Hi Jonas, the rental firm we met wants a small mobile robot with a conveyor on top, which it will hire out to warehouses for their busy months. It carries one 400 x 300 mm Euro tote between packing stations and takes it on and hands it over by itself. Tote and contents weigh up to 30 kg. The units go from customer to customer and get knocked about, so damaged covers should come off one at a time, and a fitter with hand tools should change the battery in ten minutes. They want 200 a year.

The stations carry the tote 512 mm above the floor, and that won't change. Their bays allow 520 mm of width and a 650 mm circle to turn in on the spot. We need at least 1 m/s on the move and 0.3 m/s when handing over, indoors, on level concrete with dips of up to 5 mm. It should run six hours at an average of 130 W and then charge itself at the customer's 48 V dock. Keep it under 75 kg empty, because it travels in a van. IP20 is enough. It works among people: detecting them has to meet performance level d, and from full speed it must stop within 1 m of seeing someone.

Aim for 9,000 euros each in parts and labour, with no more than 40,000 euros of tooling in total. We have the usual machine shop with welding, sheet metal and assembly, plus outside suppliers for castings, plastics, rubber, extrusions, gears, springs, circuit boards and finishing.

---

## What the bay, the load and the people ask for

I plan for 65 kg empty, so 95 kg laden, or 932 N on the floor. The tote stands loose on the conveyor, so I brake at 1.5 m/s², which asks a friction of only 1.5 / 9.81 = 0.15 under it. From 1.18 m/s that takes 1.18² / (2 × 1.5) = 0.46 m and leaves half a metre for detection and margin. The braking force is 95 × 1.5 = 143 N. Six hours at 130 W use 780 Wh, so a 48 V, 20 Ah pack (960 Wh) suffices while it is fairly new.

## Turning inside 650 mm

The drive wheels stand on the middle axle, with a castor toward each corner. Drive wheels 200 mm behind the middle would need only two castors, but the nose would then sweep a radius of about 470 mm.

The outline matters as much. A plain rectangle around this robot, 560 x 467 mm, has a diagonal of 729 mm. I bow the nose and tail to R295 and round the corners to R85. With the tote centred, the farthest point is then the front corner of a rail cover, 306 mm from the centre.

## A fixed belt height and wheels that still grip

Six wheels on an uneven floor need springs somewhere. Sprung castors would let the belt sink: on four springs of 8.2 N/mm, 30 kg makes 294 / 32.8 = 9 mm. So the castors are rigid and set the 512 mm, and the drive wheels are sprung.

Each wheel sits on an arm that trails from a pivot 94 mm ahead and 44 mm above the floor, with about 10 mm of travel each way. A level coil spring pushes a horn 95 mm above the pivot. The left spring is squeezed 18 mm: 18 × 8.2 × 95 / 94 = 149 N, plus about 72 N of the drive's own weight. The right motor lies nearer its pivot and adds only 39 N, so a 4 mm shim makes up the difference. Each wheel then carries about 221 N.

Braking eases the wheels by 44/94 of the pull, so the stop needs a friction of 143 / (442 − 67) = 0.38. In a 5 mm dip it needs 0.49. The price is that the castors keep only about 200 N of the empty robot.

## Two drives too long for the width

Gearbox, motor, brake and two encoders are 210 mm long, and gear case and wheel add 92 mm a side. In line, two drives need 603 mm, against 520 allowed. I lay them side by side across the robot, 52 mm ahead of and behind the axle.

A 200 W servo (0.64 N m, 3,000 rpm) drives through a 10:1 planetary gearbox and a 24:48 spur pair. That gives 150 rpm and about 11 N m at a 150 mm wheel. The stop needs 143 × 0.075 / 2 = 5.4 N m. At the 22 N m peak the gearbox sees 11 N m of its 15, and the teeth 22 / 0.036 = 611 N, about 75 MPa at the root.

The wheel's shaft turns in two 6004 bearings 32 mm apart. The wheel overhangs, so the outer one carries 221 × 62.5 / 32 = 432 N, which is little beside its static rating of about 5,000 N.

The arm is also the gear case, milled from 6061. At 200 of each hand a year, a casting would need two sets of tooling and still the same bores. One gear cover serves both sides, turned half round. The gears are hobbed C45 with hardened teeth.

## A belt to carry the tote

Driven rollers would leave gaps for fingers and need a drive to each roller. A flat belt, 320 mm wide, supports the tote anywhere. It slides on a 2.5 mm stainless bed between 40 mm drums, 412 mm apart. With half the load on the end of the bed's 70 mm overhang, the stress is 150 × 70 / 309 = 34 MPa; 304 yields at about 210.

At an assumed friction of 0.3, the belt pull is 88 N, or 88 × 0.021 = 1.8 N m at the drum. A 60 W gearmotor gives 3.3 N m and 0.33 m/s. It sits below the belt and drives the rear drum by a toothed belt. A V-guide under the belt tracks it in both directions, and two jack screws at the front tension it.

## From the belt to the castors

The load passes through side members, two 4 mm steel frames, an aluminium deck, four 20 mm posts and a steel bridge into the chassis plate. The plate is one 6 mm sheet with the motors' bay folded down between two castor decks. Laden, each castor carries on average (932 − 442) / 4 = 122 N of its 70 kg rating. Even all 490 N on one castor, with the 67 N that braking adds, would stay under that rating's 687 N.

Steel would be cheaper for the deck, but at 6 mm it would add nearly 4 kg to a robot that has to be lifted into a van.

## Covers that survive hire, within the tooling money

Injection moulds for half-metre shells would swallow the tooling budget. The three large shells are 3 mm ABS, vacuum formed and routed. This asks for draft: 1° on the white shell, whose tool comes apart in five pieces, and 3° on the two dark ones.

The skins of the riser and rails, where totes land, are 1.5 and 2 mm steel, laser cut, bent and powder coated. The guides are extruded, because one section holds the screw groove and the lip over the toothed belt.

The frames carry the riser's four end panels, since panels fixed to the side skins would have to come off first. The lower skins end 1 mm beside the dark panels and have their screws outside them. The upper skins' tabs are slotted, so that each skin slides out sideways once its four screws are loosened. The stop button on the right lower skin is unlatched from its contacts, whose lead has 100 mm to spare. Unlatched, these contacts stay closed, so the main switch is turned off first, and the button is tried before the robot works again.

## Seeing people

A PL d laser scanner looks out of a slot at the nose, through a window 209 to 234 mm up. Its field is 1.2 m at full speed. A foot can lie under that, so a small second scanner looks out below the nose. Sonars watch the rear corners and a safety edge guards the tail. In reverse and in turns on the spot no corner moves faster than 0.1 m/s.

After the braking ramp, safe torque off cuts the drive and spring brakes hold the wheels. Motors, gearboxes, castors, bearings, scanners, drivers, controllers and pack are bought.

## Boards, battery and moving leads

Controllers stand on a tray over the bridge, and fuses and the belt's driver on the deck. The pack slides out through the tail, above three recessed charging strips.

Only the wheel motors' leads move. They leave each motor in a free loop and are then clipped under the bridge, so the arm never pulls on a plug.

## Building and opening it

Castors and complete drive modules go onto the chassis first. Then come the bridge, electrics, white shell, slot floor, deck and dark cover. The frames and belt motor follow, then the conveyor, built on the bench, and the skins.

For the pack, a fitter removes four door screws, a plug and two bar screws. For the base's electronics, the panels and lower housings come off, two plug groups and four frame screws are undone, and riser and conveyor lift off with both belts still set. The deck's units are then unplugged, and four more screws free the deck.

## Check against the brief

- **Handover height:** met, 490 + 20 + 2 = 512 mm. The belt ends about 42 mm behind the nose, which the tote must bridge.
- **Taking on and handing over by itself:** to be tested at a station; the belt and five tote sensors are there for it.
- **Payload 30 kg:** met by calculation for bed, belt drive and castors; frames, posts and bridge to be tested.
- **Width and turning circle:** met, 467 and 612 mm, with the tote centred on the belt.
- **Speeds:** met, 1.18 and 0.33 m/s against 1 and 0.3.
- **Dips of 5 mm:** met in wheel travel, 10 mm each way. Grip when stopping in one is to be tested.
- **Six hours, 48 V:** met with a new pack, 780 of 960 Wh; missed with one aged to 80%, which holds 768 Wh. The pack must therefore be replaced once it falls to 82%.
- **Charging at the dock:** to be tested.
- **Mass:** met, estimated at 65 kg against 75.
- **Stop within 1 m:** 0.46 m plus about 0.3 m for response and allowance; to be tested.
- **Performance level d:** to be tested in the main scanner's plane, where scanner, safety encoders and safety controller are rated for it; missed below it and at the rear corners, where the sensors are not safety rated. The low scanner and both sonars must be replaced by sensors rated for this level; their room and price have to be worked out.
- **IP20:** to be tested; the wheel wells are open to the floor.
- **Battery in ten minutes:** to be tested.
- **Covers one at a time:** met for the battery door, the rail covers, the riser's side skins and the end panels; the upper rear one is pulled out 3 mm, lowered 5 mm and drawn off under a tab of the right rail cover, which it overlaps by 458 − 454 = 4 mm, with 392 − 376 = 16 mm of room above the rear panel's screws; missed for the base's shells, which need the riser off. Before release the shells must be split, screwed on from outside and able to pass each other, unless the rental firm would rather have fewer seams and parts.
- **Cost and tooling:** not costed; parts, labour and tooling must be priced against the 9,000 and 40,000 euros before release. Formed shells, bent sheet and parts that serve both sides are chosen for it.

The lightly loaded castors leave two weaknesses open. About 55 N sideways at the rail lifts one pair of castors on the empty robot, which then leans on its sprung wheel. And it must drive off gently, at 0.5 m/s², to keep the front castors down. The sideways lean ends at about 2°, when the wheel on the lifted side has dropped its 10 mm and its guide bolt meets the bridge. Tipping the robot further then takes about 638 × 0.14 / 0.5 = 179 N, to be tested before release. The rental firm has yet to be asked whether it can accept the lean and the gentle start; if not, the split of load between springs and castors must be worked out anew.

## Not for hire without the rated sensors

The model that follows still lacks the rated sensors and the changes to the shells. Its release waits for the sensors in any case, and for the shells unless the rental firm accepts them as they are.

design.py (build123d, millimetres) builds the pieces and their assembly, and ends with product, the parts list, where each made piece names the folder of its shop programs. Its other words: bodies: what moves as one, the first standing still; joins: how the copies of a body hold; joints: a tree, each at 0 in the pose drawn; stops: copies that meet at the end of a range; couples: gears, screws, belts and cables; rolls: how it runs on the floor; springs: their two ends; cables: drawn only; order: each copy with the way it comes from, and how far; show: about six seconds of the product at work; along: threaded on before the wire is fixed; carries: the load of its use; yearly: how many are made in a year; spec: the ratings, loads, sizes and flows of such a product; drives: what moves each axis; tools: tool points with their payload; tolerances: datums, sizes and fits that matter, by piece. Part 1 of 4:

FILE: design.py
"""Tote-carrying mobile robot with a belt conveyor top. The nose points to -y, the robot's left is +x."""
import math
from functools import cache

from build123d import *


# ---- Screw holes
PITCH = {3: 0.5, 4: 0.7, 5: 0.8, 6: 1.0, 8: 1.25}
TAP_DRILL = {3: 2.5, 4: 3.3, 5: 4.2, 6: 5.0, 8: 6.8}
CLEAR = {3: 3.4, 4: 4.5, 5: 5.5, 6: 6.6, 8: 9.0}
CAP_HEAD = {3: 5.5, 4: 7.0, 5: 8.5, 6: 10.0, 8: 13.0}  # ISO 4762
BUTTON_HEAD = {3: 5.7, 4: 7.6, 5: 9.5, 6: 10.5}  # ISO 7380
HEXAGON_HEAD = {8: (13, 5.3)}  # ISO 4017
SUNK_HEAD = 2.24  # ISO 10642, times the thread
WASHER = {4: (4.3, 9, 0.8), 5: (5.3, 10, 1)}  # ISO 7089
CLINCH_NUT, CLINCH_HOLE, CLINCH_SHANK = {5: (8.7, 2), 6: (11, 4)}, {5: 6.4, 6: 8.7}, 0.9
DRILL_POINT = 140
LEAD_IN = 0.5
REAM_STOCK, REAM_ROOM = 0.2, 1

# ---- Base in plan: a bowed nose and tail between flat sides. Insets are counted from the white shell's waist.
BASE_END, BASE_HALF, BASE_BOW, BASE_CORNER = 268, 231, 295, 85  # the tail mirrors the nose
WAIST_Z = 184
SHELL_WALL, SHELL_DRAFT = 3, 1
SHELL_NOSE_Z, SHELL_TAIL_Z = (78, 195), (41, 294)  # lower and upper edge
SHELL_RISE_Y, SHELL_DROP_Y = -26, -5  # where the upper and the lower edge begin their 45 degree slants
SHELL_SHOULDER, SHELL_MOUTH = 10, 6  # radius of the top edge, inset of the opening
SHELL_KNEES, SHELL_DROP_R = (12, 16), 4  # radii at the foot and the head of the upper slant, and at the head of the lower one
LIGHT_Z, LIGHT_END_Y, LIGHT_TAIL_Y = (128, 138), -67, -122
LIGHT_TAIL_Z, LIGHT_TAIL_END_Y = 122, -86
DIFFUSER_T, DIFFUSER_INSET, DIFFUSER_PLAY = 3, -1, 0.2
LED_STRIP = (14, 4)  # height, thickness
CHANNEL_H, CHANNEL_GROOVE, CHANNEL_T, CHANNEL_END_Y = 32, (15, 5), 1.5, -60  # the hat section that carries the strip
LAMP_AT, LAMP_D, LAMP_HOLE, LAMP_BEZEL, LAMP_DEPTH = (28, -241), 6, CLEAR[6], 9, 12  # the scanner's green lamp in the slot
EDGE_Z, EDGE_DEPTH, EDGE_ANGLE, EDGE_HOLE = (86, 110), 20, 35, 6  # safety edge on the tail's bow, to each side of the middle
SONAR_ANGLE, SONAR_Z, SONAR_HOLE = 41, 200, 18.5  # one in each rear corner, beyond the edge's end
SONAR_D, SONAR_DEPTH, SONAR_BEZEL, SONAR_NUT = 18, 30, (24, 2), (24, 4)
HATCH_Z, HATCH_ANGLE = (116, 274), 22  # the pack's way out through the tail, and the saw's run to each side
DOOR_Z, DOOR_ANGLE, DOOR_T, DOOR_CORNER = (112, 281), 35.5, 3, 8
DOOR_SCREW_ANGLE, DOOR_SCREW_Z = 33.5, (138, 230)
RIVET_NUT, RIVET_NUT_HEAD, RIVET_NUT_NECK = (6, 10), (9, 1), (4.7, 5.5)  # M4: diameter and length of each
SLOT_Z, SLOT_LIP_Z = 204, 187
SLOT_INSET, SLOT_DRAFT, SLOT_EDGE = 7, 3, 5
SLOT_WALL = [(40, -132), (140, -58), (182, -8)]  # back wall of the slot, from the middle outward
SLOT_WALL_R, SLOT_WALL_Z, SLOT_SIDE_X, SLOT_END_Y = 20, 296, 219, 25  # it shuts the slot off from the electrics, up to the deck and out to the cover
COVER_Z, COVER_INSET, COVER_DRAFT, COVER_EDGE = (238, 307), 7, 3, 5
COVER_MOUTH = (328, 306, 8)  # under the riser
COVER_SCREWS = [(x, y) for x in (-176, 176) for y in (-110, 110)]

# ---- Chassis
GROUND_CLEARANCE = 32
SKIRT_INSET, SKIRT_T = 3, 2
SKIRT_MOUTH, SKIRT_MOUTH_Z = (22, 14), 76  # open under the nose: degrees of the bow to each side, below and at its top
CHASSIS_T, BRIDGE_T, BRIDGE_R = 6, 4, 5
BAY_HALF = 94  # the sunken bay for the drives
SEAM_GAP = 0.2
CASTOR_X, CASTOR_Y, CASTOR_H = 140, 161, 84  # as far out as they can swivel inside the skirt
CASTOR_D, CASTOR_W, CASTOR_TRAIL = 65, 22, 20
CASTOR_PLATE, CASTOR_PLATE_T, CASTOR_HOLES = 60, 4, 48
CASTOR_HUB, CASTOR_AXLE, CASTOR_FORK_T, CASTOR_RACE, CASTOR_RACE_H = 25, 6, 2.5, 44, 8
CHASSIS_Z = CASTOR_H + CHASSIS_T
WHEEL_WELL = (106, 46)  # from this x outward, up to this z: a wheel slides off its shaft and drops out
WELL_FRONT_Y = -113  # the clevises hang past this edge of the front deck
BRIDGE_Z, BRIDGE_HALF, BRIDGE_WIDE = 162, 112, 112  # underside, inside of the legs, half width
BRIDGE_EAR_Z = 122  # above this the front leg is as wide as the wings, and seats the springs
BRIDGE_WING, BRIDGE_FOOT_Y, BRIDGE_ARCH = (160, 88), 142, (66, 148, 15)
TRIM_T, TRIM_LIP, TRIM_Z = 1.2, 4, 100  # the strip that lines the front arch
LOOM_D, LOOM_X, LOOM_ARCH_Z, LOOM_DIP_Y = 13, 52, 132, (-66, -100)  # each wheel motor's four leads, under the bridge
LOOM_CLIPS = [(1, 20), (1, -50), (-1, -50)]  # side, y
CLIP_W, CLIP_T, CLIP_BEND, CLIP_LEGS, CLIP_HOLE, CLIP_SCREW_X, CLIP_END = 12, 1.4, 1, 3, 5.3, 14.5, 20.5  # nylon P-clip 13
BRIDGE_TOP = BRIDGE_Z + BRIDGE_T
BRIDGE_SCREWS = [(kx * x, ky * 132) for kx in (1, -1) for ky in (1, -1) for x in (77, 103)]
POST_D, POST_X = 20, 90
POSTS = [(POST_X, -70), (POST_X, 90), (-POST_X, -70), (-POST_X, 56)]  # the last lies ahead of the belt motor, so that a driver reaches it
DECK, DECK_T = (372, 340, 40), 6
DECK_Z = COVER_Z[1] - SHELL_WALL
DECK_HOLES, DECK_HOLE = [(0, 70), (75, -30)], 40  # for power and buttons, for signals
DECK_WINDOW = (90, 40, (0, -92))  # behind the slot's wall
SHELL_BRACKET, SHELL_BRACKET_T = (26, 24, 26), 2  # foot, width, height
SHELL_BRACKET_ANGLE, SHELL_BRACKET_INSET, SHELL_BRACKET_HOLE = 41, 1.65, 16  # on the bow; the hole from the back
CHARGE_BLOCK, CHARGE_FACE_Y = (90, 16, 48), 258
CHARGE_STRIP, CHARGE_STRIP_Z, CHARGE_SCREW_X = (72, 10, 3), (48, 61, 74), 28
CHARGE_SLEEVE, CHARGE_SLEEVE_HOLE, CHARGE_WASHER = 6, 6.2, (3.2, 9, 0.8)  # the nuts clamp metal on metal, not the plastic
CHARGE_BOLT_BACK = 10  # behind the block's face
CHARGE_BOLTS = [(x, CHARGE_FACE_Y - CHARGE_BOLT_BACK) for x in (-12, 12)]
CHARGE_WINDOW, CHARGE_NOTCH, CHARGE_NOTCH_D, CHARGE_NOTCH_OUT = (84, 40), (30, 84), 125, 40
CHARGE_HOLE_AT, CHARGE_HOLE = (0, 127), 25

# ---- Drive module. Its own axes: X along the robot, Y up from the axle, Z outward along the axle.
WHEEL_D, WHEEL_W, TRACK, TREAD_T = 150, 40, 365, 10
AXLE_Z = WHEEL_D / 2
MODULE, PINION_TEETH, GEAR_TEETH, BACKLASH = 1.5, 24, 48, 0.08
GEARBOX_RATIO = 10
CENTRES, PINION_ANGLE = MODULE * (PINION_TEETH + GEAR_TEETH) / 2, 15
PINION_AT = (CENTRES * math.cos(math.radians(PINION_ANGLE)), CENTRES * math.sin(math.radians(PINION_ANGLE)))
# Both arms trail from low pivots, so a tyre's pull changes its load by 44 / 94 of itself, and alike on both sides: braking eases it, driving adds to it.
PIVOT_Y, PIVOT_Z, PIVOT_D, PIVOT_BOSS = -94, 44, 12, 13
BUMP, DROOP = 6.6, 6.1  # 10 mm each way at the wheel
ARM_IN, ARM_T, ARM_R, ARM_TOP, ARM_END, ARM_TAIL = 126, 34, 47, 50, (88, -19), (-70, -15)
HORN_FACE, HORN_BACK, HORN_TOP, ARM_COVE = 70, 40, 79, 8.5  # the horn that the spring pushes, ahead of the axle; radius of the inside corners
GEAR_ROOM, PINION_ROOM, ROOM_DEPTH = 79, 44, 20
ARM_SCREWS, ARM_DOWELS, DOWEL = [(-15, 43), (-48, 4), (48, -22), (81, 14)], [(-46, -12), (12, 44)], (5, 16)
COVER_T, COVER_END, DOWEL_SLIP = 15, -57, 5.02  # the dowels are tight in the arm and slip into the cover
WHEEL_BEARING, DRUM_BEARING = (20, 42, 12), (12, 28, 8)  # 6004, 6001
END_PLAY, SHAFT_PRESS, TUBE_PRESS = 0.2, 0.01, 0.025  # of the bearings; the rings that turn under load sit on k6 and, in aluminium, in P6
GEAR_W, GEAR_BORE, SPACER_T, COLLAR_D = 16, 22, 2, 26
HUB_BORE, HUB_L, HUB_RECESS = 18, 20, 114
KEY_W, KEY_SEAT, KEY_WAY, GEAR_KEY, WHEEL_KEY = 6, 3.5, 2.8, 14, 16  # DIN 6885
FLANGE, FLANGE_SPIGOT, FLANGE_CIRCLE, SPIGOT_H = 60, 50, 70, 3  # 60 mm servo flange
MOTOR_SHAFT, MOTOR_KEY, MOTOR_KEY_WAY = 14, 5, 2.3
GEARBOX_L, MOTOR_L, BRAKE_L, ENCODER_L, SAFE_ENCODER_L = 70, 68, 30, 22, 20
PINION_HUB, PINION_W, PINION_WASHER = (24, 10), 17, (5.5, 16, 3)
# Each wheel bears 220 N, the castors the rest. The right motor lies nearer its pivot and weighs less on its wheel: a shim makes that up.
# Laden, the 1.5 m/s2 stop then asks a friction of 0.38. The robot drives off at 0.5 m/s2, which keeps the front castors down when it is empty.
SPRING_Z, SPRING_OD, SPRING_WIRE, SPRING_COILS, SPRING_FREE, SPRING_POCKET = 139, 24, 2.8, 8, 68, 8
SPRING_SHIM = (8.4, 23, 4)  # DIN 6340
SPRING_FLOOR = HORN_FACE - SPRING_POCKET
SPRING_L = {"left": BRIDGE_HALF - SPRING_FLOOR, "right": BRIDGE_HALF - SPRING_FLOOR - SPRING_SHIM[2]}
GUIDE_BOLT, GUIDE_BOLT_HEAD, GUIDE_BOLT_THREAD, GUIDE_SLOT = (8, 65), (13, 5.5), (6, 11), (16, 9)  # ISO 7379
BUFFER_Y, BUFFER_D, BUFFER_H, BUFFER_STUD = 40, 20, 20, 10
BUSH = (14, 12, 20, 1)  # outside, length, flange, wall
CLEVIS_W, CLEVIS_LUG, CLEVIS_FOOT_T, CLEVIS_THROAT = 60, 12, 14, 16  # the fork is open to the throat, above the pin
CLEVIS_NECK, CLEVIS_KNEE, CLEVIS_TOE = (4, 18), 26, 40  # the neck's two faces and the toe ahead of the pin, the knee above it
CLEVIS_ROW, CLEVIS_SCREW_X, CLEVIS_DOWEL_X, CLEVIS_DOWEL_OUT, CLEVIS_SLIP = 28, 11, 23, 5.5, 5.05  # ahead of the pin, along it; the dowels stand out of the foot and slip into the chassis
CLEVIS_PRESS = 4.98  # 5 P7: this fit alone keeps the upright dowels from dropping through
CIRCLIP_GROOVE, CIRCLIP_SLOT = 11.5, 1.1  # DIN 471 12 x 1
ARM_MID = ARM_IN + ARM_T / 2

# ---- Electrics in the base
SCANNER_Y, SCANNER_Z, SCANNER_BODY, SCANNER_HOOD, SCANNER_H = -182, 166, (106, 86, 29), 80, 80
SCANNER_HOLE = SCANNER_HOOD + 4
SCANNER_SCREWS = [(-28, -14), (28, -14), (0, 22)]
SCANNER_STAND, SCANNER_STAND_T, SCANNER_WING = (84, 86, 23), 4, (152, 44)  # width, length over the legs, foot
SCANNER_FEET = [(x, SCANNER_Y + k * 58) for k in (1, -1) for x in (-30, 30)]
LOW_SCANNER, LOW_SCANNER_EARS, LOW_SCANNER_AT = (56, 52, 30), 68, [(0, -190, 180)]  # it hangs through the chassis and looks out of the skirt's mouth, 66 over the floor
LOW_SCANNER_HEAD, LOW_SCANNER_HOLE = (46, 38), 50
SLOT_POST_H = SLOT_Z - SHELL_WALL - SCANNER_Z
SLOT_POSTS = [(k * x, y) for k in (1, -1) for x, y in ((66, SCANNER_Y + 10), (150, -76))]
BATTERY, BATTERY_Y, BATTERY_Z = (240, 98, 150), 177, 118
BATTERY_PLUG, BATTERY_PLUG_AT, BATTERY_HANDLE, BATTERY_HANDLE_Z = (36, 20, 30), (-40, 110), (110, 30, 12), 70  # on its rear face
CRADLE_T, CRADLE_FOOT_X, CRADLE_LIP = 2, 147, 48
STRAP_W, STRAP_ROOM, STRAP_EAR_Y = 44, (5, 1.5), 28  # the pack slides through the strap: room beside and above it
BAR_Z, BAR_SCREW_X, BAR_END_X = 143, 137, 144  # the bar behind the pack presses it against the tray's lip
PAD, PAD_T, PAD_SQUEEZE, PAD_X = (30, 40), 6, 2, 100
BATTERY_SCREWS = [(k * BAR_SCREW_X, BATTERY_Y + y) for k in (1, -1) for y in (-12, 12)]
TRAY_T, TRAY_GAP = 5, 8
TRAY_Z = BRIDGE_TOP + TRAY_GAP + TRAY_T
TRAY, TRAY_TONGUE = (348, -24, 112), (148, -104)  # width, front, rear; width, front
TRAY_SCREWS = [(-66, 16), (70, -6), (-45, 100), (70, 100)]
BOARD, BOARD_T, BOARD_AT, BOARD_GAP = (90, 70), 1.6, (124, 37), 8
BOARD_HOLE, BOARD_HOLES = 3.2, (82, 62)
BOARD_PLUGS = {"supply": (-18, 27), "sensors": (12, 27), "sounder": (-22, -27), "bus": (0, -27), "light": (22, -27)}
# Bought boxes: body, distance between the two ears' screws along x, places as (x, y, turn)
CONTROLLER, CONTROLLER_EARS, CONTROLLER_AT = (118, 96, 52), 132, [(0, -50, 0)]
SAFETY, SAFETY_EARS, SAFETY_AT = (100, 68, 70), 112, [(12, 72, 0)]
RELAY, RELAY_EARS, RELAY_AT = (48, 24, 30), 60, [(-138, 45, 0), (-64, 66, 90)]  # brakes, precharge
CONTACTOR, CONTACTOR_EARS, CONTACTOR_AT = (36, 36, 50), 50, [(-20, 18, 0), (46, 18, 0)]
CONVERTER, CONVERTER_EARS, CONVERTER_AT = (48, 38, 22), 60, [(-124, 0, 0), (-138, 89, 0)]
TERMINAL, TERMINAL_EARS, TERMINAL_AT = (48, 24, 22), 60, [(138, 94, 0)]
FUSE, FUSE_EARS, FUSE_AT = (64, 24, 26), 78, [(62, 105, 90)]  # this and the next three stand on the deck, behind the dark panels
JUNCTION_AT = [(10, 0, 0), (-8, 126, 0)]  # terminal blocks for the tote sensors and for the controls
RELEASE_AT = [(85, 34, 0)]  # the brake release's own converter
SOUNDER, SOUNDER_EARS, SOUNDER_AT = (30, 30, 20), 42, [(88, -115, 0)]
DRIVER, DRIVER_EARS, DRIVER_AT, BELT_DRIVER_AT = (80, 56, 32), 92, [(98, -175, 0), (-98, -175, 0)], [(-70, -10, 90)]
RADIO, RADIO_EARS, RADIO_AT = (50, 40, 20), 62, [(-10, -30, 0)]
EAR_T, PLUG_H = 3, 9

# ---- Riser
SKIN_T = 1.5
LOWER_HALF, LOWER_END, LOWER_CORNER, LOWER_RETURN, LOWER_Z = 203, 186, 27, 128, (309, 391.5)
LOWER_SCREW_X, LOWER_SCREW_Z = 138, (328, 372)  # beside the dark panels
LOWER_FLANGE = (15, 150)  # width, half length
PANEL, PANEL_Z = (254, 15, 81), 350  # between the lower housings, which slide out past it
PANEL_SCREW_X, PANEL_SCREW_Z = 119, (328, 372)
UPPER_HALF, UPPER_END, UPPER_Z, UPPER_KNEE_Z, UPPER_R, UPPER_LEAN = 206, 200, 392, 418, 55, 47
UPPER_SOLE_X, UPPER_NOTCH = 174, (105, 40)  # the sole's inner edge; from this y rearward the right shoulder ends at this angle
UPPER_SCREW_X, UPPER_SCREW_Z, UPPER_TAB_X = 177, (412, 441), 167
NIP_GAP = 5
BUTTON_HOLE = {"stop": 16.2, "reset": 22.3, "brake": 22.3, "main": 22.3, "charge": 22.3}  # 16 and 22 mm pilot devices
REAR_BUTTON_X = {"stop": 96, "reset": 48, "brake": 0, "main": -48, "charge": -96}
FRAME_T, FRAME_X = 4, 156  # the riser's two frames
FRAME_FOOT, FRAME_HEAD = (122, 148), (182, 100)  # edge in x, half length
FRAME_UPPER, FRAME_LOWER = (187, 398, 450), (112, 316, 388)  # end flanges: edge in x, from z, to z
FRAME_WINDOWS = [(0, PANEL_Z, 110, 56), (-116, PANEL_Z, 70, 50), (116, PANEL_Z, 70, 50), (50, 422, 170, 40)]
FRAME_SCREWS = [(138, y) for y in (-130, 130)]

# ---- Conveyor
DRUM_Y, DRUM_Z, DRUM_D, BELT_W, BELT_T = 206, 490, 40, 320, 2
DRUM_WALL, DRUM_CROWN, DRUM_TAPER = 7, 0.5, 60
PLUG_D, PLUG_L, PLUG_FLANGE, PLUG_PRESS = 27, 18, 2, 0.05  # the journals are pressed in to their flanges, H7/u6
V_GUIDE_X, V_GUIDE, V_GROOVE, V_NOTCH = -140, (6, 4, 4), (8, 4.5), (12, 3)  # K6 guide under the belt: foot, tip, height; its groove in the drums, its notch in the cross bars
SIDE_X, SIDE = 162, (20, 462, 50)
SIDE_THIN, SIDE_THIN_Y, TAKE_UP = 10, 120, 12
SIDE_BOLT_X, SIDE_BOLT_Y = 172, (-85, 0, 85)
JACK_X = 176
CROSS_BAR, CROSS_Y, CROSS_HOLES = (15, 35), 105, 20
BED_T, BED_HALF, BED_SCREW_X = 2.5, 182, (-110, 110)
GUIDE_H, GUIDE_TOP_GROOVE, GUIDE_SIDE_GROOVE = 25, (11, 8), (6, 3)
GUIDE_LIP, GUIDE_LIP_X, GUIDE_CABLE_HOLE = (194, 4), 187.5, 6  # edge in x and thickness of the lip that roofs the pulley, its row of holes
GUIDE_Z = DRUM_Z + SIDE[2] / 2 + GUIDE_H
RAIL_T, RAIL_X, RAIL_Z, RAIL_RETURN = 2, 198, (463, 545), 161
RAIL_TAB, RAIL_TAB_Y, RAIL_SCREW_X, RAIL_END_SCREW = 28, 155, 167, 18
RAIL_CORNER = 6  # keeps the inner top corners of return and end plate behind the guide's edge
RAIL_PLAY, RAIL_SEAM = 2, 1  # over the tabs and each way in the clips' slots; beside the end plate
RAIL_PIN, RAIL_PIN_HOLE = (4, 8), 4.2  # it keeps the end plate upright
RAIL_CLIP, RAIL_CLIP_T, RAIL_CLIP_Y = (13.5, 50, 18), 1.5, 195  # foot, length, height
RAIL_GUARD_Y, RAIL_GUARD_W, RAIL_APRON_Z = 215, 22, 454  # on the right they keep fingers from the toothed belt
RAIL_LOOP_TAB_Y = 165  # the right rear tab lies midway between the toothed belt's two runs
SENSOR, SENSOR_PLATE, SENSOR_SCREWS, SENSOR_PLATE_SCREWS = (12, 26, 7), (25, 58, 3), 18, 46
SENSOR_SETBACK = 12  # from the guide's middle: the tote's ribs and shelves overhang a guide that it runs along
SENSORS = [(1, -144), (1, 144), (-1, -144), (-1, 144), (-1, 42)]  # side, y
GUIDE_SENSORS = sorted({k * y for k, y in SENSORS})  # the right guide is the left one turned half round
GUIDE_TAPS, GUIDE_TAP_DEPTH = [y + k * SENSOR_PLATE_SCREWS / 2 for y in GUIDE_SENSORS for k in (1, -1)], 12
PULLEY_TEETH, PULLEY_PITCH, PULLEY_W, PULLEY_FLANGE, TIMING_W, TIMING_TEETH = 24, 5, 18, 44, 15, 74  # HTD 5M
PULLEY_X, PULLEY_KEY, PULLEY_KEY_SEAT, PULLEY_KEY_WAY = 173, (14, 4), 2.5, 1.8  # DIN 6885
TIMING_C, TIMING_SLOPE = (TIMING_TEETH - PULLEY_TEETH) * PULLEY_PITCH / 2, 33
BELT_MOTOR_AT = (DRUM_Y - TIMING_C * math.cos(math.radians(TIMING_SLOPE)), DRUM_Z - TIMING_C * math.sin(math.radians(TIMING_SLOPE)))
BELT_MOTOR_L, BELT_MOTOR_SLIDE = (52, 74), 4  # gearhead, motor
BELT_TOP = DRUM_Z + DRUM_D / 2 + BELT_T

# ---- Tote
TOTE, TOTE_Y, TOTE_RIM, TOTE_WALL = (300, 400, 133), 66, 19, 3
TOTE_RIBS, TOTE_SHELF, TOTE_LIP, TOTE_GRIP = (88, 124), 38, 13, (90, 1.5, 9)
TOTE_RUN = 220  # toward the nose, until the station's conveyor takes it

UP = (Align.CENTER, Align.CENTER, Align.MIN)
DOWN = (Align.CENTER, Align.CENTER, Align.MAX)


# ---- Shared features

def polar(r, degrees):
    return r * math.cos(math.radians(degrees)), r * math.sin(math.radians(degrees))


def ears(places, apart):
    """The two screws of each bought box."""
    return [(x + k * polar(apart / 2, turn)[0], y + k * polar(apart / 2, turn)[1]) for x, y, turn in places for k in (1, -1)]


def flange_holes(x=0, y=0):
    return [(x + polar(FLANGE_CIRCLE / 2, a)[0], y + polar(FLANGE_CIRCLE / 2, a)[1]) for a in (45, 135, 225, 315)]


def plan(inset, z=0):
    """The outline of the base, set in from the white shell's waist."""
    r, half = BASE_BOW - inset, BASE_HALF - inset
    y = BASE_END - BASE_BOW + math.sqrt(r * r - half * half)
    with BuildSketch(Plane.XY.offset(z)) as outline:
        with BuildLine():
            for k in (1, -1):
                ThreePointArc((k * half, k * y), (0, k * (BASE_END - inset)), (-k * half, k * y))
                Line((k * half, -k * y), (k * half, k * y))
        make_face()
        fillet(outline.vertices(), BASE_CORNER - inset)
    return outline.sketch


def beside(points, t):
    """The polyline that runs t to the left of the given one."""
    ways = [(Vector(b) - Vector(a)).normalized() for a, b in zip(points, points[1:])]
    lefts = [Vector(-w.Y, w.X) for w in (ways[0], *ways, ways[-1])]
    return [tuple(Vector(p) + (a + b) * (t / (1 + a.dot(b))))[:2] for p, a, b in zip(points, lefts, lefts[1:])]


def bent(points, t, r, plane=Plane.XY):
    """Section of bent sheet: one face runs through the points, the metal lies to their left, r is the inside radius."""
    other = beside(points, t)
    with BuildSketch(plane) as section:
        Polygon(*points, *other[::-1], align=None)
        for a, b, c, o in zip(points, points[1:], points[2:], other[1:]):
            to_left = (Vector(b) - Vector(a)).cross(Vector(c) - Vector(b)).Z > 0
            for corner, radius in ((b, r + t * to_left), (o, r + t * (not to_left))):
                fillet(section.vertices().sort_by_distance(corner)[0], radius)
    return section.sketch


def turned(profile):
    """A solid about Z from its half section as (radius, z)."""
    with BuildPart() as solid:
        with BuildSketch(Plane.XZ):
            Polygon(*profile, align=None)
        revolve(axis=Axis.Z)
    return solid.part


def both_ends(half):
    """A half section and its mirror image about z = 0."""
    return [(r, -z) for r, z in half[::-1]] + half


def drill_depth(d, thread):
    return thread + 3 * PITCH[d]


def point_length(d):
    return d / 2 / math.tan(math.radians(DRILL_POINT / 2))


def tapped(d, thread):
    """Cuts a blind tapped hole, along -Z, at the current locations."""
    core, deep = TAP_DRILL[d], drill_depth(d, thread)
    add(turned([(0, 0), (0, -deep - point_length(core)), (core / 2, -deep), (core / 2, -thread), (d / 2, -thread), (d / 2, 0)]), mode=Mode.SUBTRACT)


def bored(d, length):
    """Cuts a bore with a lead-in at each end, from z = 0 up, at the current locations."""
    r = d / 2
    add(turned([(0, 0), (r + LEAD_IN, 0), (r, LEAD_IN), (r, length - LEAD_IN), (r + LEAD_IN, length), (0, length)]), mode=Mode.SUBTRACT)


def reamed(d, depth):
    """Cuts a blind reamed hole with the end of its pilot, along -Z, at the current locations."""
    pilot, deep = round(d - REAM_STOCK, 1), depth + REAM_ROOM
    add(turned([(0, 0), (0, -deep - point_length(pilot)), (pilot / 2, -deep), (pilot / 2, -depth), (d / 2, -depth), (d / 2, -LEAD_IN), (d / 2 + LEAD_IN, 0)]), mode=Mode.SUBTRACT)


def holes(places, d):
    """Cuts round holes in the current sketch."""
    with Locations(*places):
        Circle(d / 2, mode=Mode.SUBTRACT)


def block(x, y, z, mode=Mode.ADD):
    """A box between the limits given for each axis."""
    with Locations((min(x), min(y), min(z))):
        Box(abs(x[1] - x[0]), abs(y[1] - y[0]), abs(z[1] - z[0]), align=Align.MIN, mode=mode)


def facing(point, way):
    """The place of a screw or hole whose Z points along the given way."""
    return Plane(origin=point, z_dir=way).location


# ---- Shells of the base: thermoformed ABS, trimmed on the router

def shell_inset(z):
    return (z - WAIST_Z) * math.tan(math.radians(SHELL_DRAFT))


def on_tail(angle, z):
    """A place on the white shell's tail, so many degrees to the left of the middle, its Z pointing out."""
    return Pos(0, BASE_END - BASE_BOW, z) * Rot(0, 0, -angle) * Pos(0, BASE_BOW - shell_inset(z)) * Rot(SHELL_DRAFT - 90, 0, 0)


EDGE_LEAD = on_tail(EDGE_ANGLE - 1, sum(EDGE_Z) / 2)
SONARS = [on_tail(k * SONAR_ANGLE, SONAR_Z) for k in (1, -1)]
DOOR_NUTS = [on_tail(k * DOOR_SCREW_ANGLE, z) for k in (1, -1) for z in DOOR_SCREW_Z]
TAIL_HOLES = [(EDGE_HOLE, [EDGE_LEAD]), (RIVET_NUT[0], DOOR_NUTS), (SONAR_HOLE, SONARS)]
LIGHT_MID = sum(LIGHT_Z) / 2
CHANNEL_INSET = SHELL_WALL + shell_inset(LIGHT_MID + CHANNEL_H / 2) + 0.1


@cache
def shell_body(inset, bottom):
    """The white shell as a solid; set in by the wall it is the forming tool."""
    low, high, shift = SHELL_NOSE_Z[1] - inset, SHELL_TAIL_Z[1] - inset, inset * math.tan(math.radians(45 / 2))
    foot, head, far = (SHELL_RISE_Y + shift, low), (SHELL_RISE_Y + shift + high - low, high), BASE_END + 20
    with BuildPart() as body:
        extrude(plan(inset + shell_inset(bottom), bottom), amount=high + 10 - bottom, taper=SHELL_DRAFT)
        with BuildSketch(Plane.YZ) as above:
            Polygon((-far, low), foot, head, (far, high), (far, high + 20), (-far, high + 20), align=None)
            fillet(above.vertices().sort_by_distance(foot)[0], SHELL_KNEES[0] + inset)
            fillet(above.vertices().sort_by_distance(head)[0], SHELL_KNEES[1] - inset)
        extrude(amount=far, both=True, mode=Mode.SUBTRACT)
        rim = [e for f in body.faces() if f.normal_at().Z > 0.5 for e in f.edges() if e.geom_type != GeomType.LINE or abs(e.center().X) > 1]
        fillet(rim, SHELL_SHOULDER - inset)
    return body.part


def light_outline(play=0):
    """The light strip seen from the side: a band with a deeper, slanted tail."""
    with BuildSketch(Plane.YZ) as band:
        Polygon((-BASE_END - 10, LIGHT_Z[0]), (LIGHT_TAIL_Y, LIGHT_Z[0]), (LIGHT_TAIL_END_Y, LIGHT_TAIL_Z), (LIGHT_END_Y, LIGHT_Z[1]), (-BASE_END - 10, LIGHT_Z[1]), align=None)
        fillet(band.vertices().group_by(Axis.X)[-1], 2)
        fillet(band.vertices().sort_by(Axis.Y)[0], 6)
        if play:
            offset(amount=-play)
    return band.sketch


def nose_cut(front, bottom):
    """Seen from the side: the skirt shows under the nose."""
    low = SHELL_NOSE_Z[0]
    with BuildSketch(Plane.YZ) as under:
        Polygon((front, bottom), (SHELL_DROP_Y + low - bottom, bottom), (SHELL_DROP_Y, low), (front, low), align=None)
        fillet(under.vertices().sort_by_distance((SHELL_DROP_Y, low))[0], SHELL_DROP_R)
    return under.sketch


def hatch_outline():
    """The battery's hatch in plan, as a slitting saw leaves it."""
    with BuildSketch(Plane.XY.offset(HATCH_Z[0])) as hatch:
        with BuildLine(mode=Mode.PRIVATE) as run:
            CenterArc((0, BASE_END - BASE_BOW), BASE_BOW + CHARGE_NOTCH_OUT, 90 - HATCH_ANGLE, 2 * HATCH_ANGLE)
        SlotArc(run.edge(), CHARGE_NOTCH_D)
    return hatch.sketch


@cache
def make_white_shell():
    (bottom, top), far = SHELL_TAIL_Z, BASE_END + 20
    with BuildPart() as shell:
        add(shell_body(0, bottom))
        add(shell_body(SHELL_WALL, bottom - 1), mode=Mode.SUBTRACT)
        extrude(plan(SHELL_MOUTH, WAIST_Z), amount=top, mode=Mode.SUBTRACT)
        extrude(nose_cut(-far, 0), amount=far, both=True, mode=Mode.SUBTRACT)
        extrude(light_outline(), amount=far, both=True, mode=Mode.SUBTRACT)
        with BuildSketch():  # notch for the dock's contacts, as a slitting saw leaves it
            with Locations((0, BASE_END + CHARGE_NOTCH_OUT)):
                SlotCenterToCenter(CHARGE_NOTCH[0], CHARGE_NOTCH_D)
        extrude(amount=CHARGE_NOTCH[1], mode=Mode.SUBTRACT)
        extrude(hatch_outline(), amount=HATCH_Z[1] - HATCH_Z[0], dir=(0, 0, 1), mode=Mode.SUBTRACT)
        for d, places in TAIL_HOLES:  # for the safety edge's lead, the door's nuts and the sonars
            with Locations(*places):
                Hole(d / 2, 2 * SHELL_WALL)
    return shell.part


DOOR_R = BASE_BOW + RIVET_NUT_HEAD[1]
DOOR_HOLES = [(DOOR_ANGLE + k * DOOR_SCREW_ANGLE, z - WAIST_Z) for k in (1, -1) for z in DOOR_SCREW_Z]  # angle, height


@cache
def make_battery_door():
    """Bent about Z from +X on, the waist at z = 0. It laps the hatch and bears on the rivet nuts' heads."""
    with BuildPart() as door:
        with BuildSketch(Plane.XZ):
            with Locations((DOOR_R, DOOR_Z[0] - WAIST_Z)):
                Rectangle(DOOR_T, DOOR_Z[1] - DOOR_Z[0], align=Align.MIN)
        revolve(axis=Axis.Z, revolution_arc=2 * DOOR_ANGLE)
        fillet(door.edges().sort_by(SortBy.LENGTH)[:4], DOOR_CORNER)
        with Locations(*[facing((*polar(DOOR_R, angle), z), (*polar(1, angle), 0)) for angle, z in DOOR_HOLES]):
            Cylinder(CLEAR[5] / 2, 4 * DOOR_T, mode=Mode.SUBTRACT)  # wide for M4
    return door.part


@cache
def make_light_diffuser():
    with BuildPart() as strip:
        extrude(plan(DIFFUSER_INSET), amount=WAIST_Z)
        extrude(plan(DIFFUSER_INSET + DIFFUSER_T), amount=WAIST_Z, mode=Mode.SUBTRACT)
        extrude(light_outline(DIFFUSER_PLAY), amount=BASE_END + 20, both=True, mode=Mode.INTERSECT)
    return strip.part


def channel_section():
    """A hat as (inward, up) from the middle of its flanges' faces."""
    (groove, deep), t = CHANNEL_GROOVE, CHANNEL_T
    half = [(deep, groove / 2), (0, groove / 2), (0, CHANNEL_H / 2), (t, CHANNEL_H / 2), (t, groove / 2 + t), (deep + t, groove / 2 + t)]
    return both_ends(half)


@cache
def make_light_channel():
    """Bonded across the light's slot from inside: it ties the nose's two bands, backs the diffuser and holds the LED strip facing out."""
    (groove, deep), t = CHANNEL_GROOVE, CHANNEL_T
    with BuildPart() as channel:
        for inset, h, mode in ((0, CHANNEL_H, Mode.ADD), (t, CHANNEL_H, Mode.SUBTRACT), (0, groove + 2 * t, Mode.ADD), (0, groove, Mode.SUBTRACT),
                               (deep, groove, Mode.ADD), (deep + t, CHANNEL_H, Mode.SUBTRACT)):
            extrude(plan(CHANNEL_INSET + inset, LIGHT_MID), amount=h / 2, both=True, mode=mode)
        block((-BASE_END, BASE_END), (CHANNEL_END_Y, BASE_END), (0, WAIST_Z), Mode.SUBTRACT)
    return channel.part


@cache
def cover_body(inset, bottom):
    lean = (bottom - COVER_Z[0]) * math.tan(math.radians(COVER_DRAFT))
    with BuildPart() as body:
        extrude(plan(COVER_INSET + inset + lean, bottom), amount=COVER_Z[1] - inset - bottom, taper=COVER_DRAFT)
        fillet(body.faces().sort_by(Axis.Z)[-1].edges(), COVER_EDGE - inset)
    return body.part


def cover_mouth():
    with BuildSketch(Plane.XY.offset(COVER_Z[1])) as mouth:
        RectangleRounded(*COVER_MOUTH)
    return mouth.sketch


@cache
def make_dark_cover():
    with BuildPart() as cover:
        add(cover_body(0, COVER_Z[0]))
        add(cover_body(SHELL_WALL, COVER_Z[0] - 1), mode=Mode.SUBTRACT)
        extrude(cover_mouth(), amount=-2 * SHELL_WALL, mode=Mode.SUBTRACT)
        extrude(hatch_outline(), amount=HATCH_Z[1] - HATCH_Z[0], dir=(0, 0, 1), mode=Mode.SUBTRACT)
        with Locations(*[(x, y, COVER_Z[1]) for x, y in COVER_SCREWS]):
            Hole(CLEAR[5] / 2, 2 * SHELL_WALL)  # wide for M4: the plastic grows with heat
    return cover.part


@cache
def slot_body(inset, bottom):
    """The floor of the scanner's slot with the terrace behind it, as a solid; set in by the wall it is the forming tool."""
    lean, floor, rear = math.tan(math.radians(SLOT_DRAFT)), SLOT_Z - inset, 60
    wall = [*SLOT_WALL, (SLOT_SIDE_X, SLOT_WALL[-1][1]), (SLOT_SIDE_X, rear)]
    wall = beside([(-x, y) for x, y in wall[::-1]] + wall, inset - (SLOT_Z - floor + 2) * lean)
    with BuildPart() as body:
        extrude(plan(SLOT_INSET + inset + (bottom - SLOT_LIP_Z) * lean, bottom), amount=floor - bottom, taper=SLOT_DRAFT)
        fillet(body.faces().sort_by(Axis.Z)[-1].edges(), SLOT_EDGE - inset)
        with BuildSketch(Plane.XY.offset(floor - 2)) as terrace:
            Polygon(*wall, align=None)
            for k in (1, -1):
                for corner, radius in zip(wall[-5:-1], (SLOT_WALL_R - inset, SLOT_WALL_R - inset, SLOT_WALL_R + inset, 14 - inset)):
                    fillet(terrace.vertices().sort_by_distance((k * corner[0], corner[1]))[0], radius)
        extrude(amount=SLOT_WALL_Z + 10 - floor, taper=SLOT_DRAFT)
        block((-BASE_END, BASE_END), (rear - 10, BASE_END + 10), (0, COVER_Z[1]), Mode.SUBTRACT)
    return body.part


@cache
def make_slot_floor():
    with BuildPart() as floor:
        add(slot_body(0, SLOT_LIP_Z))
        add(slot_body(SHELL_WALL, SLOT_LIP_Z - 1), mode=Mode.SUBTRACT)
        block((-BASE_END, BASE_END), (-BASE_END, SLOT_END_Y), (0, SLOT_WALL_Z), Mode.INTERSECT)
        with BuildSketch(Plane.XY.offset(SLOT_Z)):
            with Locations((0, SCANNER_Y)):
                Circle(SCANNER_HOLE / 2)
            with Locations(*SLOT_POSTS):
                Circle(CLEAR[5] / 2)
            with Locations(LAMP_AT):
                Circle(LAMP_HOLE / 2)
        extrude(amount=-2 * SHELL_WALL, mode=Mode.SUBTRACT)
    return floor.part


@cache
def make_skirt():
    with BuildPart() as skirt:
        extrude(plan(SKIRT_INSET, GROUND_CLEARANCE), amount=CHASSIS_Z - GROUND_CLEARANCE)
        extrude(plan(SKIRT_INSET + SKIRT_T), amount=CHASSIS_Z, mode=Mode.SUBTRACT)
        with BuildSketch(Plane.XZ):  # window for the charging strips
            with Locations((0, CHARGE_STRIP_Z[1])):
                Rectangle(*CHARGE_WINDOW)
        extrude(amount=-BASE_END, mode=Mode.SUBTRACT)
        for reach in (BASE_BOW - 40, BASE_BOW):  # the mouth, cut square to the sheet
            below, above = (reach * math.tan(math.radians(angle)) for angle in SKIRT_MOUTH)
            with BuildSketch(Plane.XZ.offset(reach + BASE_END - BASE_BOW)):
                Polygon((-below, GROUND_CLEARANCE), (below, GROUND_CLEARANCE), (above, SKIRT_MOUTH_Z), (-above, SKIRT_MOUTH_Z), align=None)
        loft(mode=Mode.SUBTRACT)
    return skirt.part


# ---- Skin of the riser and the rails: bent sheet steel

@cache
def make_lower_housing(button=False):
    """One half of the lower step. The right one carries a stop button."""
    x, y, c = LOWER_HALF, LOWER_END, LOWER_CORNER
    with BuildPart() as half:
        outline = [(LOWER_RETURN, -y), (x - c, -y), (x, c - y), (x, y - c), (x - c, y), (LOWER_RETURN, y)]
        extrude(bent(outline, SKIN_T, 2 * SKIN_T, Plane.XY.offset(LOWER_Z[0])), amount=LOWER_Z[1] - LOWER_Z[0])
        with BuildSketch(Plane.XZ):
            with Locations(*[(LOWER_SCREW_X, z) for z in LOWER_SCREW_Z]):
                Circle(CLEAR[5] / 2)
        extrude(amount=y, both=True, mode=Mode.SUBTRACT)
        if button:
            (w, end), (foot, top), relief = LOWER_FLANGE, LOWER_Z, 3 * SKIN_T
            for z in LOWER_Z:  # reliefs, then the two flanges that carry a blow on the button
                block((x - SKIN_T, x), (-end - SKIN_T, end + SKIN_T), (z - relief, z + relief), Mode.SUBTRACT)
            extrude(bent([(x - w, foot), (x, foot), (x, top), (x - w, top)], SKIN_T, SKIN_T, Plane.XZ), amount=end, both=True)
            with Locations(facing((x, 0, PANEL_Z), (1, 0, 0))):
                Hole(BUTTON_HOLE["stop"] / 2, 2 * SKIN_T)
    return half.part


@cache
def make_dark_panel(buttons=False):
    """A shallow pan, its face on z = 0. The rear one carries the controls."""
    (w, deep, h), corner = PANEL, 2 * SKIN_T
    lip = deep - SEAM_GAP
    with BuildPart() as pan:
        for plane, across, along in ((Plane.XZ, w, h), (Plane.YZ, h, w)):
            section = bent([(across / 2, -lip), (across / 2, 0), (-across / 2, 0), (-across / 2, -lip)], SKIN_T, SKIN_T, plane)
            extrude(section, amount=along / 2 - corner - SEAM_GAP, both=True)
        with BuildSketch():
            with GridLocations(2 * PANEL_SCREW_X, PANEL_SCREW_Z[1] - PANEL_SCREW_Z[0], 2, 2):
                Circle(CLEAR[4] / 2)
            if buttons:
                for kind, x in REAR_BUTTON_X.items():
                    with Locations((-x, 0)):
                        Circle(BUTTON_HOLE[kind] / 2)
        extrude(amount=-SKIN_T, mode=Mode.SUBTRACT)
    return pan.part


def upper_outline(inset, plane):
    """The upper step seen from its end: upright sides that round over into shoulders."""
    x, r = UPPER_HALF - UPPER_R, UPPER_R - inset
    shoulder = [(x + polar(r, a)[0], UPPER_KNEE_Z + polar(r, a)[1]) for a in (0, UPPER_LEAN / 2, UPPER_LEAN)]
    with BuildSketch(plane) as outline:
        with BuildLine():
            Polyline((0, UPPER_Z), (x + r, UPPER_Z), shoulder[0])
            ThreePointArc(*shoulder)
            Polyline(shoulder[-1], (0, shoulder[-1][1]), (0, UPPER_Z))
        make_face()
    return outline.sketch


@cache
def make_upper_end_panel():
    with BuildPart() as panel:
        extrude(upper_outline(0, Plane.XZ), amount=SKIN_T)
        block((0, SIDE_X - 2), (-SKIN_T, 0), (UPPER_Z, DRUM_Z - DRUM_D / 2 - BELT_T - NIP_GAP))  # keeps fingers from under the belt
        mirror(about=Plane.YZ)
        with BuildSketch(Plane.XZ):
            with Locations(*[(k * UPPER_SCREW_X, z) for k in (1, -1) for z in UPPER_SCREW_Z]):
                Circle(CLEAR[4] / 2)
        extrude(amount=SKIN_T, mode=Mode.SUBTRACT)
    return panel.part


def shoulder_section(lean, bottom, y=0):
    x = UPPER_HALF
    with BuildSketch(Plane.XZ.offset(-y)) as section:
        with BuildLine():
            arcs = [CenterArc((x - UPPER_R, UPPER_KNEE_Z), r, 0, lean) for r in (UPPER_R, UPPER_R - SKIN_T)]
            Line(arcs[0] @ 1, arcs[1] @ 1)
            Polyline(arcs[0] @ 0, (x, bottom), (x - SKIN_T, bottom), arcs[1] @ 0)
        make_face()
    return section.sketch


@cache
def make_upper_side(notch=False):
    """The right one, turned half round, has a notch for the toothed belt."""
    end, x, relief = UPPER_END - SKIN_T, UPPER_HALF, 3 * SKIN_T
    tab_foot, tab_top, ear_x = UPPER_Z + relief, UPPER_KNEE_Z - 4, FRAME_UPPER[0]
    with BuildPart() as side:
        extrude(shoulder_section(UPPER_NOTCH[1], tab_foot), amount=end - SEAM_GAP, both=True)
        extrude(shoulder_section(UPPER_LEAN, tab_foot, end - SEAM_GAP), amount=end - SEAM_GAP + (UPPER_NOTCH[0] if notch else end - SEAM_GAP))
        sole = [(UPPER_SOLE_X, UPPER_Z), (x, UPPER_Z), (x, tab_top)]  # closes the step against fingers
        extrude(bent(sole, SKIN_T, SKIN_T, Plane.XZ), amount=end - relief, both=True)
        for k in (1, -1):  # reliefs, then the tabs that the end panels clamp
            block((x - 2 * SKIN_T, x), (k * (end - relief), k * end), (UPPER_Z, tab_top + SKIN_T), Mode.SUBTRACT)
        tabs = [(UPPER_TAB_X, -end), (x, -end), (x, end), (UPPER_TAB_X, end)]
        extrude(bent(tabs, SKIN_T, SKIN_T, Plane.XY.offset(tab_foot)), amount=tab_top - tab_foot)
        for k in (1, -1):
            block((UPPER_TAB_X, ear_x), (k * (end - SKIN_T), k * end), (tab_top, FRAME_UPPER[2]))
        with BuildSketch(Plane.XZ):
            with Locations(*[(UPPER_TAB_X, z) for z in UPPER_SCREW_Z]):  # open slots: it slides out once the end panels' screws are loosened
                SlotCenterToCenter(2 * (UPPER_SCREW_X - UPPER_TAB_X), CLEAR[5])
        extrude(amount=end, both=True, mode=Mode.SUBTRACT)
    return side.part


@cache
def make_rail_cover(right=False):
    """It hangs on its clips and seats on the side member's rear end; its front is open and its tabs are clear, so it slides on sideways."""
    end, bottom = SIDE[1] / 2 + RAIL_T, DRUM_Z - SIDE[2] / 2 - RAIL_PLAY - RAIL_T
    with BuildPart() as rail:
        outline = [(RAIL_X, -end), (RAIL_X, end), (RAIL_RETURN, end)]
        extrude(bent(outline, RAIL_T, RAIL_T, Plane.XY.offset(RAIL_Z[0])), amount=RAIL_Z[1] - RAIL_Z[0])
        block((RAIL_RETURN, RAIL_X - 3 * RAIL_T), (-end, end), (GUIDE_Z, RAIL_Z[1]), Mode.SUBTRACT)  # the return ends level with the guide
        fillet(rail.edges().filter_by(Axis.Y).sort_by_distance((RAIL_RETURN, end, GUIDE_Z))[0], RAIL_CORNER)
        tabs = [(RAIL_RETURN, y, RAIL_TAB, bottom) for y in (-RAIL_TAB_Y, RAIL_LOOP_TAB_Y if right else RAIL_TAB_Y)]
        if right:
            tabs += [(RAIL_RETURN, -RAIL_GUARD_Y, RAIL_GUARD_W, bottom), (RAIL_RETURN, RAIL_GUARD_Y, RAIL_GUARD_W, RAIL_APRON_Z)]  # the last lies 6 clear under the toothed belt
            block((RAIL_X - RAIL_T, RAIL_X), (UPPER_NOTCH[0] + 1, UPPER_END), (RAIL_APRON_Z, DRUM_Z))
        else:
            tabs += [(SIDE_X + t + RAIL_PLAY, k * RAIL_GUARD_Y, RAIL_GUARD_W, RAIL_Z[0]) for k, t in ((-1, SIDE[0]), (1, SIDE_THIN))]  # they keep fingers out of the riser
        for x, y, w, z in tabs:  # they reach to the side member, between reliefs
            block((RAIL_RETURN, RAIL_X), (y - w / 2 - RAIL_T, y + w / 2 + RAIL_T), (0, z + 2.5 * RAIL_T), Mode.SUBTRACT)
            tab = bent([(x, z), (RAIL_X, z), (RAIL_X, DRUM_Z)], RAIL_T, RAIL_T, Plane.XZ.offset(-y))
            extrude(tab, amount=w / 2, both=True)
        with Locations(*[facing((RAIL_SCREW_X, end, DRUM_Z + k * RAIL_END_SCREW), (0, 1, 0)) for k in (1, -1)]):
            Hole(CLEAR[5] / 2, RAIL_T)  # wide for M4
        if right:
            mirror(about=Plane.YZ, mode=Mode.REPLACE)
    return rail.part


@cache
def make_rail_end_plate():
    """Closes a rail's front and stays on, under the jack screw's head, when the cover comes off. Turned over it serves on the other side."""
    with BuildPart() as plate:
        with BuildSketch(Plane.XZ) as outline:
            with Locations((RAIL_RETURN, RAIL_Z[0])):
                Rectangle(RAIL_X - RAIL_T - RAIL_SEAM - RAIL_RETURN, GUIDE_Z - RAIL_Z[0], align=Align.MIN)
            inner_top = (RAIL_RETURN, GUIDE_Z)
            fillet(outline.vertices().sort_by_distance(inner_top)[1:], RAIL_T)
            fillet(outline.vertices().sort_by_distance(inner_top)[0], RAIL_CORNER)
            holes([(JACK_X, DRUM_Z)], CLEAR[6])
            holes([(RAIL_SCREW_X, DRUM_Z + RAIL_END_SCREW)], RAIL_PIN[0])
        extrude(amount=RAIL_T / 2, both=True)
    return plate.part

@cache
def make_rail_clip():
    """Ties the rail cover to the guide's lip; its back is x = 0, its foot z = 0."""
    foot, length, h = RAIL_CLIP
    with BuildPart() as clip:
        extrude(bent([(-foot, 0), (0, 0), (0, h)], RAIL_CLIP_T, RAIL_CLIP_T, Plane.XZ), amount=length / 2, both=True)
        with BuildSketch():
            with Locations((GUIDE_LIP_X - RAIL_X + RAIL_T, 0)):
                SlotCenterToCenter(2 * RAIL_PLAY, CLEAR[4], rotation=90)
        extrude(amount=RAIL_CLIP_T, mode=Mode.SUBTRACT)
    return clip.part


def guide_section():
    w, (top_w, top_deep), (side_w, side_deep) = SIDE[0], GUIDE_TOP_GROOVE, GUIDE_SIDE_GROOVE
    with BuildSketch(Plane.XZ) as section:
        Rectangle(w, GUIDE_H, align=(Align.CENTER, Align.MIN))
        Rectangle(GUIDE_LIP[0] - SIDE_BOLT_X, GUIDE_LIP[1], align=Align.MIN)
        with Locations((0, GUIDE_H)):
            Rectangle(top_w, 2 * top_deep, mode=Mode.SUBTRACT)
        with Locations((w / 2, 9), (-w / 2, 9)):
            Rectangle(2 * side_deep, side_w, mode=Mode.SUBTRACT)
        fillet(section.vertices(), 0.5)
    return section.sketch


@cache
def make_guide():
    """Aluminium extrusion along y, its underside on z = 0."""
    with BuildPart() as guide:
        extrude(guide_section(), amount=SIDE[1] / 2, both=True)
        with Locations(*[(0, y, 0) for y in SIDE_BOLT_Y]):
            Hole(CLEAR[6] / 2, GUIDE_H)
        with Locations(*[(0, y, GUIDE_H - GUIDE_TOP_GROOVE[1]) for y in GUIDE_TAPS]):
            tapped(4, GUIDE_TAP_DEPTH)
        for d, places in ((GUIDE_CABLE_HOLE, GUIDE_SENSORS), (4, (-RAIL_CLIP_Y, RAIL_CLIP_Y))):
            with Locations(*[(GUIDE_LIP_X - SIDE_BOLT_X, y, 0) for y in places]):
                Hole(d / 2, GUIDE_LIP[1])
    return guide.part


@cache
def make_conveyor_belt():
    with BuildPart() as belt:
        with BuildSketch(Plane.YZ):
            SlotCenterToCenter(2 * DRUM_Y, DRUM_D + 2 * BELT_T)
            SlotCenterToCenter(2 * DRUM_Y, DRUM_D, mode=Mode.SUBTRACT)
        extrude(amount=BELT_W / 2, both=True)
        foot, tip, h = V_GUIDE
        with BuildLine() as loop:
            for k in (1, -1):
                Line((0, -k * DRUM_Y, k * DRUM_D / 2), (0, k * DRUM_Y, k * DRUM_D / 2))
                ThreePointArc((0, k * DRUM_Y, k * DRUM_D / 2), (0, k * (DRUM_Y + DRUM_D / 2), 0), (0, k * DRUM_Y, -k * DRUM_D / 2))
        with BuildSketch(Plane.XZ.offset(DRUM_Y)):  # the welded guide that tracks it both ways
            with Locations((V_GUIDE_X, DRUM_D / 2)):
                Polygon((-foot / 2, 1), (-foot / 2, 0), (-tip / 2, -h), (tip / 2, -h), (foot / 2, 0), (foot / 2, 1), align=None)
        sweep(path=loop.line)
    return belt.part


@cache
def make_tote():
    (w, l, h), t, (rib_x, rib_y) = TOTE, TOTE_WALL, TOTE_RIBS
    with BuildPart() as tote:
        with BuildSketch(Plane.XY.offset(h - 4)):  # rim
            RectangleRounded(w, l, 14)
        extrude(amount=4)
        with BuildSketch(Plane.XY.offset(TOTE_SHELF)):  # shelves that close the corner pockets
            RectangleRounded(w, l, 14)
            Rectangle(2 * rib_x, l, mode=Mode.SUBTRACT)
            Rectangle(w, 2 * rib_y, mode=Mode.SUBTRACT)
        extrude(amount=t)
        for plane, half, at in ((Plane.YZ, l / 2, rib_x), (Plane.XZ, w / 2, rib_y)):  # ribs, with gussets under the shelves
            for k in (1, -1):
                with BuildSketch(plane.offset(k * (at + t / 2))):
                    Polygon((TOTE_RIM - half, 8), (half - TOTE_RIM, 8), (half, TOTE_SHELF), (half, h), (-half, h), (-half, TOTE_SHELF), align=None)
                extrude(amount=t / 2, both=True)
        for kx, ky in CORNERS:  # a rib on each corner, with its gusset
            with BuildSketch(Plane((kx * (w / 2 - 15), ky * (l / 2 - 15), 0), (kx, ky, 0), (ky, -kx, 0))):
                Polygon((-13, 8), (-10, 8), (14, TOTE_SHELF), (14, h), (-13, h), align=None)
            extrude(amount=t / 2, both=True)
        with BuildSketch(Plane.XY.offset(h)):  # the rim's lips, between the ribs
            with GridLocations(0, l - t, 1, 2):
                Rectangle(2 * rib_x, t)
            with GridLocations(w - t, 0, 2, 1):
                Rectangle(t, 2 * rib_y)
        extrude(amount=-TOTE_LIP)
        grip, sunk, high = TOTE_GRIP
        for k in (1, -1):  # the two handholds
            block((-grip / 2, grip / 2), (k * (l / 2 - sunk), k * l / 2), (h - high, h), Mode.SUBTRACT)
        with BuildSketch():
            RectangleRounded(w - 2 * TOTE_RIM, l - 2 * TOTE_RIM, 12)
        extrude(amount=h)
        with BuildSketch(Plane.XY.offset(t)):
            RectangleRounded(w - 2 * (TOTE_RIM + t), l - 2 * (TOTE_RIM + t), 12 - t)
        extrude(amount=h, mode=Mode.SUBTRACT)
    return tote.part


# ---- Chassis

def on_bow(kx, ky, inset):
    """A place on the chassis plate at the bow, its Y pointing out of the robot."""
    return Pos(0, ky * (BASE_END - BASE_BOW), CHASSIS_Z) * Rot(0, 0, 90 - 90 * ky - kx * ky * SHELL_BRACKET_ANGLE) * Pos(0, BASE_BOW - inset)


CORNERS = [(1, -1), (-1, -1), (1, 1), (-1, 1)]
CASTORS = [(kx * CASTOR_X, ky * CASTOR_Y) for kx, ky in CORNERS]
CASTOR_SCREWS = [(x + kx * CASTOR_HOLES / 2, y + ky * CASTOR_HOLES / 2) for x, y in CASTORS for kx, ky in CORNERS]
SHELL_SCREWS = [tuple(on_bow(*corner, SHELL_BRACKET_INSET + SHELL_BRACKET_HOLE).position)[:2] for corner in CORNERS]
CLEVIS_BOLTS, CLEVIS_DOWELS = ([(k * ARM_MID + side * x, PIVOT_Y - CLEVIS_ROW) for k in (1, -1) for side in (1, -1)] for x in (CLEVIS_SCREW_X, CLEVIS_DOWEL_X))
BUFFERS = [(k * ARM_MID, BUFFER_Y) for k in (1, -1)]
CLIP_SCREWS = [(k * (LOOM_X - CLIP_SCREW_X), y) for k, y in LOOM_CLIPS]


@cache
def make_chassis_plate():
    """One plate: two castor decks with the drives' bay folded down between them."""
    floor = GROUND_CLEARANCE + CHASSIS_T
    with BuildPart() as plate:
        top = [(BASE_END, CHASSIS_Z), (BAY_HALF, CHASSIS_Z), (BAY_HALF, floor), (-BAY_HALF, floor), (-BAY_HALF, CHASSIS_Z), (-BASE_END, CHASSIS_Z)]
        extrude(bent(top, CHASSIS_T, CHASSIS_T, Plane.YZ), amount=BASE_HALF, both=True)
        extrude(plan(SKIRT_INSET + SKIRT_T + SEAM_GAP), amount=CHASSIS_Z, mode=Mode.INTERSECT)
        for k in (1, -1):
            block((k * WHEEL_WELL[0], k * BASE_HALF), (-BASE_END, BASE_END), (0, WHEEL_WELL[1]), Mode.SUBTRACT)
            block((k * WHEEL_WELL[0], k * BASE_HALF), (WELL_FRONT_Y, 0), (0, CHASSIS_Z), Mode.SUBTRACT)
        with BuildSketch():
            with Locations(CHARGE_HOLE_AT):
                Circle(CHARGE_HOLE / 2)
            with Locations(LOW_SCANNER_AT[0][:2]):
                Circle(LOW_SCANNER_HOLE / 2)
            with Locations(*CHARGE_BOLTS):
                Circle(CLEAR[5] / 2)
            for d, places in ((6, BRIDGE_SCREWS + CLEVIS_BOLTS), (5, CASTOR_SCREWS + SHELL_SCREWS + BATTERY_SCREWS + SCANNER_FEET),
                              (4, ears(DRIVER_AT, DRIVER_EARS) + ears(LOW_SCANNER_AT, LOW_SCANNER_EARS)), (CLEVIS_SLIP, CLEVIS_DOWELS)):
                with Locations(*places):
                    Circle(d / 2)
        extrude(amount=CHASSIS_Z, mode=Mode.SUBTRACT)
    return plate.part


def arch(grown=0, y=0):
    """The opening in the bridge's legs: the motors' leads pass the front one, a hand the rear one."""
    half, top, r = (size + grown for size in BRIDGE_ARCH)
    with BuildSketch(Plane.XZ.offset(-y)) as opening:
        RectangleRounded(2 * half, 2 * top, r)
    return opening.sketch


@cache
def make_bridge():
    """Spans the bay: it ties the two decks, seats the springs and carries the posts."""
    leg, foot = BRIDGE_HALF, BRIDGE_FOOT_Y
    with BuildPart() as bridge:
        under = [(-foot, CHASSIS_Z), (-leg, CHASSIS_Z), (-leg, BRIDGE_Z), (leg, BRIDGE_Z), (leg, CHASSIS_Z), (foot, CHASSIS_Z)]
        extrude(bent(under, BRIDGE_T, BRIDGE_R, Plane.YZ), amount=BRIDGE_WIDE, both=True)
        with BuildSketch(Plane.XY.offset(BRIDGE_Z)):
            RectangleRounded(2 * BRIDGE_WING[0], 2 * BRIDGE_WING[1], 10)
        extrude(amount=BRIDGE_T)
        extrude(bent([(-leg, BRIDGE_EAR_Z), (-leg, BRIDGE_Z), (0, BRIDGE_Z)], BRIDGE_T, BRIDGE_R, Plane.YZ), amount=BRIDGE_WING[0], both=True)
        with BuildSketch(Plane.XZ):
            with Locations(*[(k * ARM_MID, SPRING_Z) for k in (1, -1)]):
                SlotOverall(*GUIDE_SLOT, rotation=90)
        extrude(amount=foot, mode=Mode.SUBTRACT)
        extrude(arch(), amount=foot, both=True, mode=Mode.SUBTRACT)
        with BuildSketch():
            for d, places in ((CLEAR[6], BRIDGE_SCREWS), (CLEAR[8], POSTS), (6, BUFFERS), (5, CLIP_SCREWS), (4, TRAY_SCREWS + [p for p in SLOT_POSTS if p[1] > -leg])):
                with Locations(*places):
                    Circle(d / 2)
        extrude(amount=BRIDGE_TOP, mode=Mode.SUBTRACT)
    return bridge.part


POST_L, POST_THREAD = DECK_Z - DECK_T - BRIDGE_TOP, 17
DECK_UNIT_SCREWS = (ears(BELT_DRIVER_AT, DRIVER_EARS) + ears(JUNCTION_AT, TERMINAL_EARS) + ears(FUSE_AT, FUSE_EARS)
                    + ears(RELEASE_AT, CONVERTER_EARS) + ears(SOUNDER_AT, SOUNDER_EARS))


@cache
def make_load_post():
    with BuildPart() as post:
        Cylinder(POST_D / 2, POST_L, align=UP)
        chamfer(post.edges().filter_by(GeomType.CIRCLE), LEAD_IN)
        with Locations(Pos(0, 0, POST_L), Rot(180, 0, 0)):
            tapped(8, POST_THREAD)
    return post.part


@cache
def make_deck():
    with BuildPart() as deck:
        with BuildSketch():
            RectangleRounded(*DECK)
            with Locations(DECK_WINDOW[2]):
                RectangleRounded(*DECK_WINDOW[:2], 12, mode=Mode.SUBTRACT)
            holes(DECK_HOLES, DECK_HOLE)
            holes(POSTS, CLEAR[8])
            holes([(k * x, y) for k in (1, -1) for x, y in FRAME_SCREWS], 6)
            holes(COVER_SCREWS + DECK_UNIT_SCREWS, 4)
        extrude(amount=-DECK_T)
    return deck.part
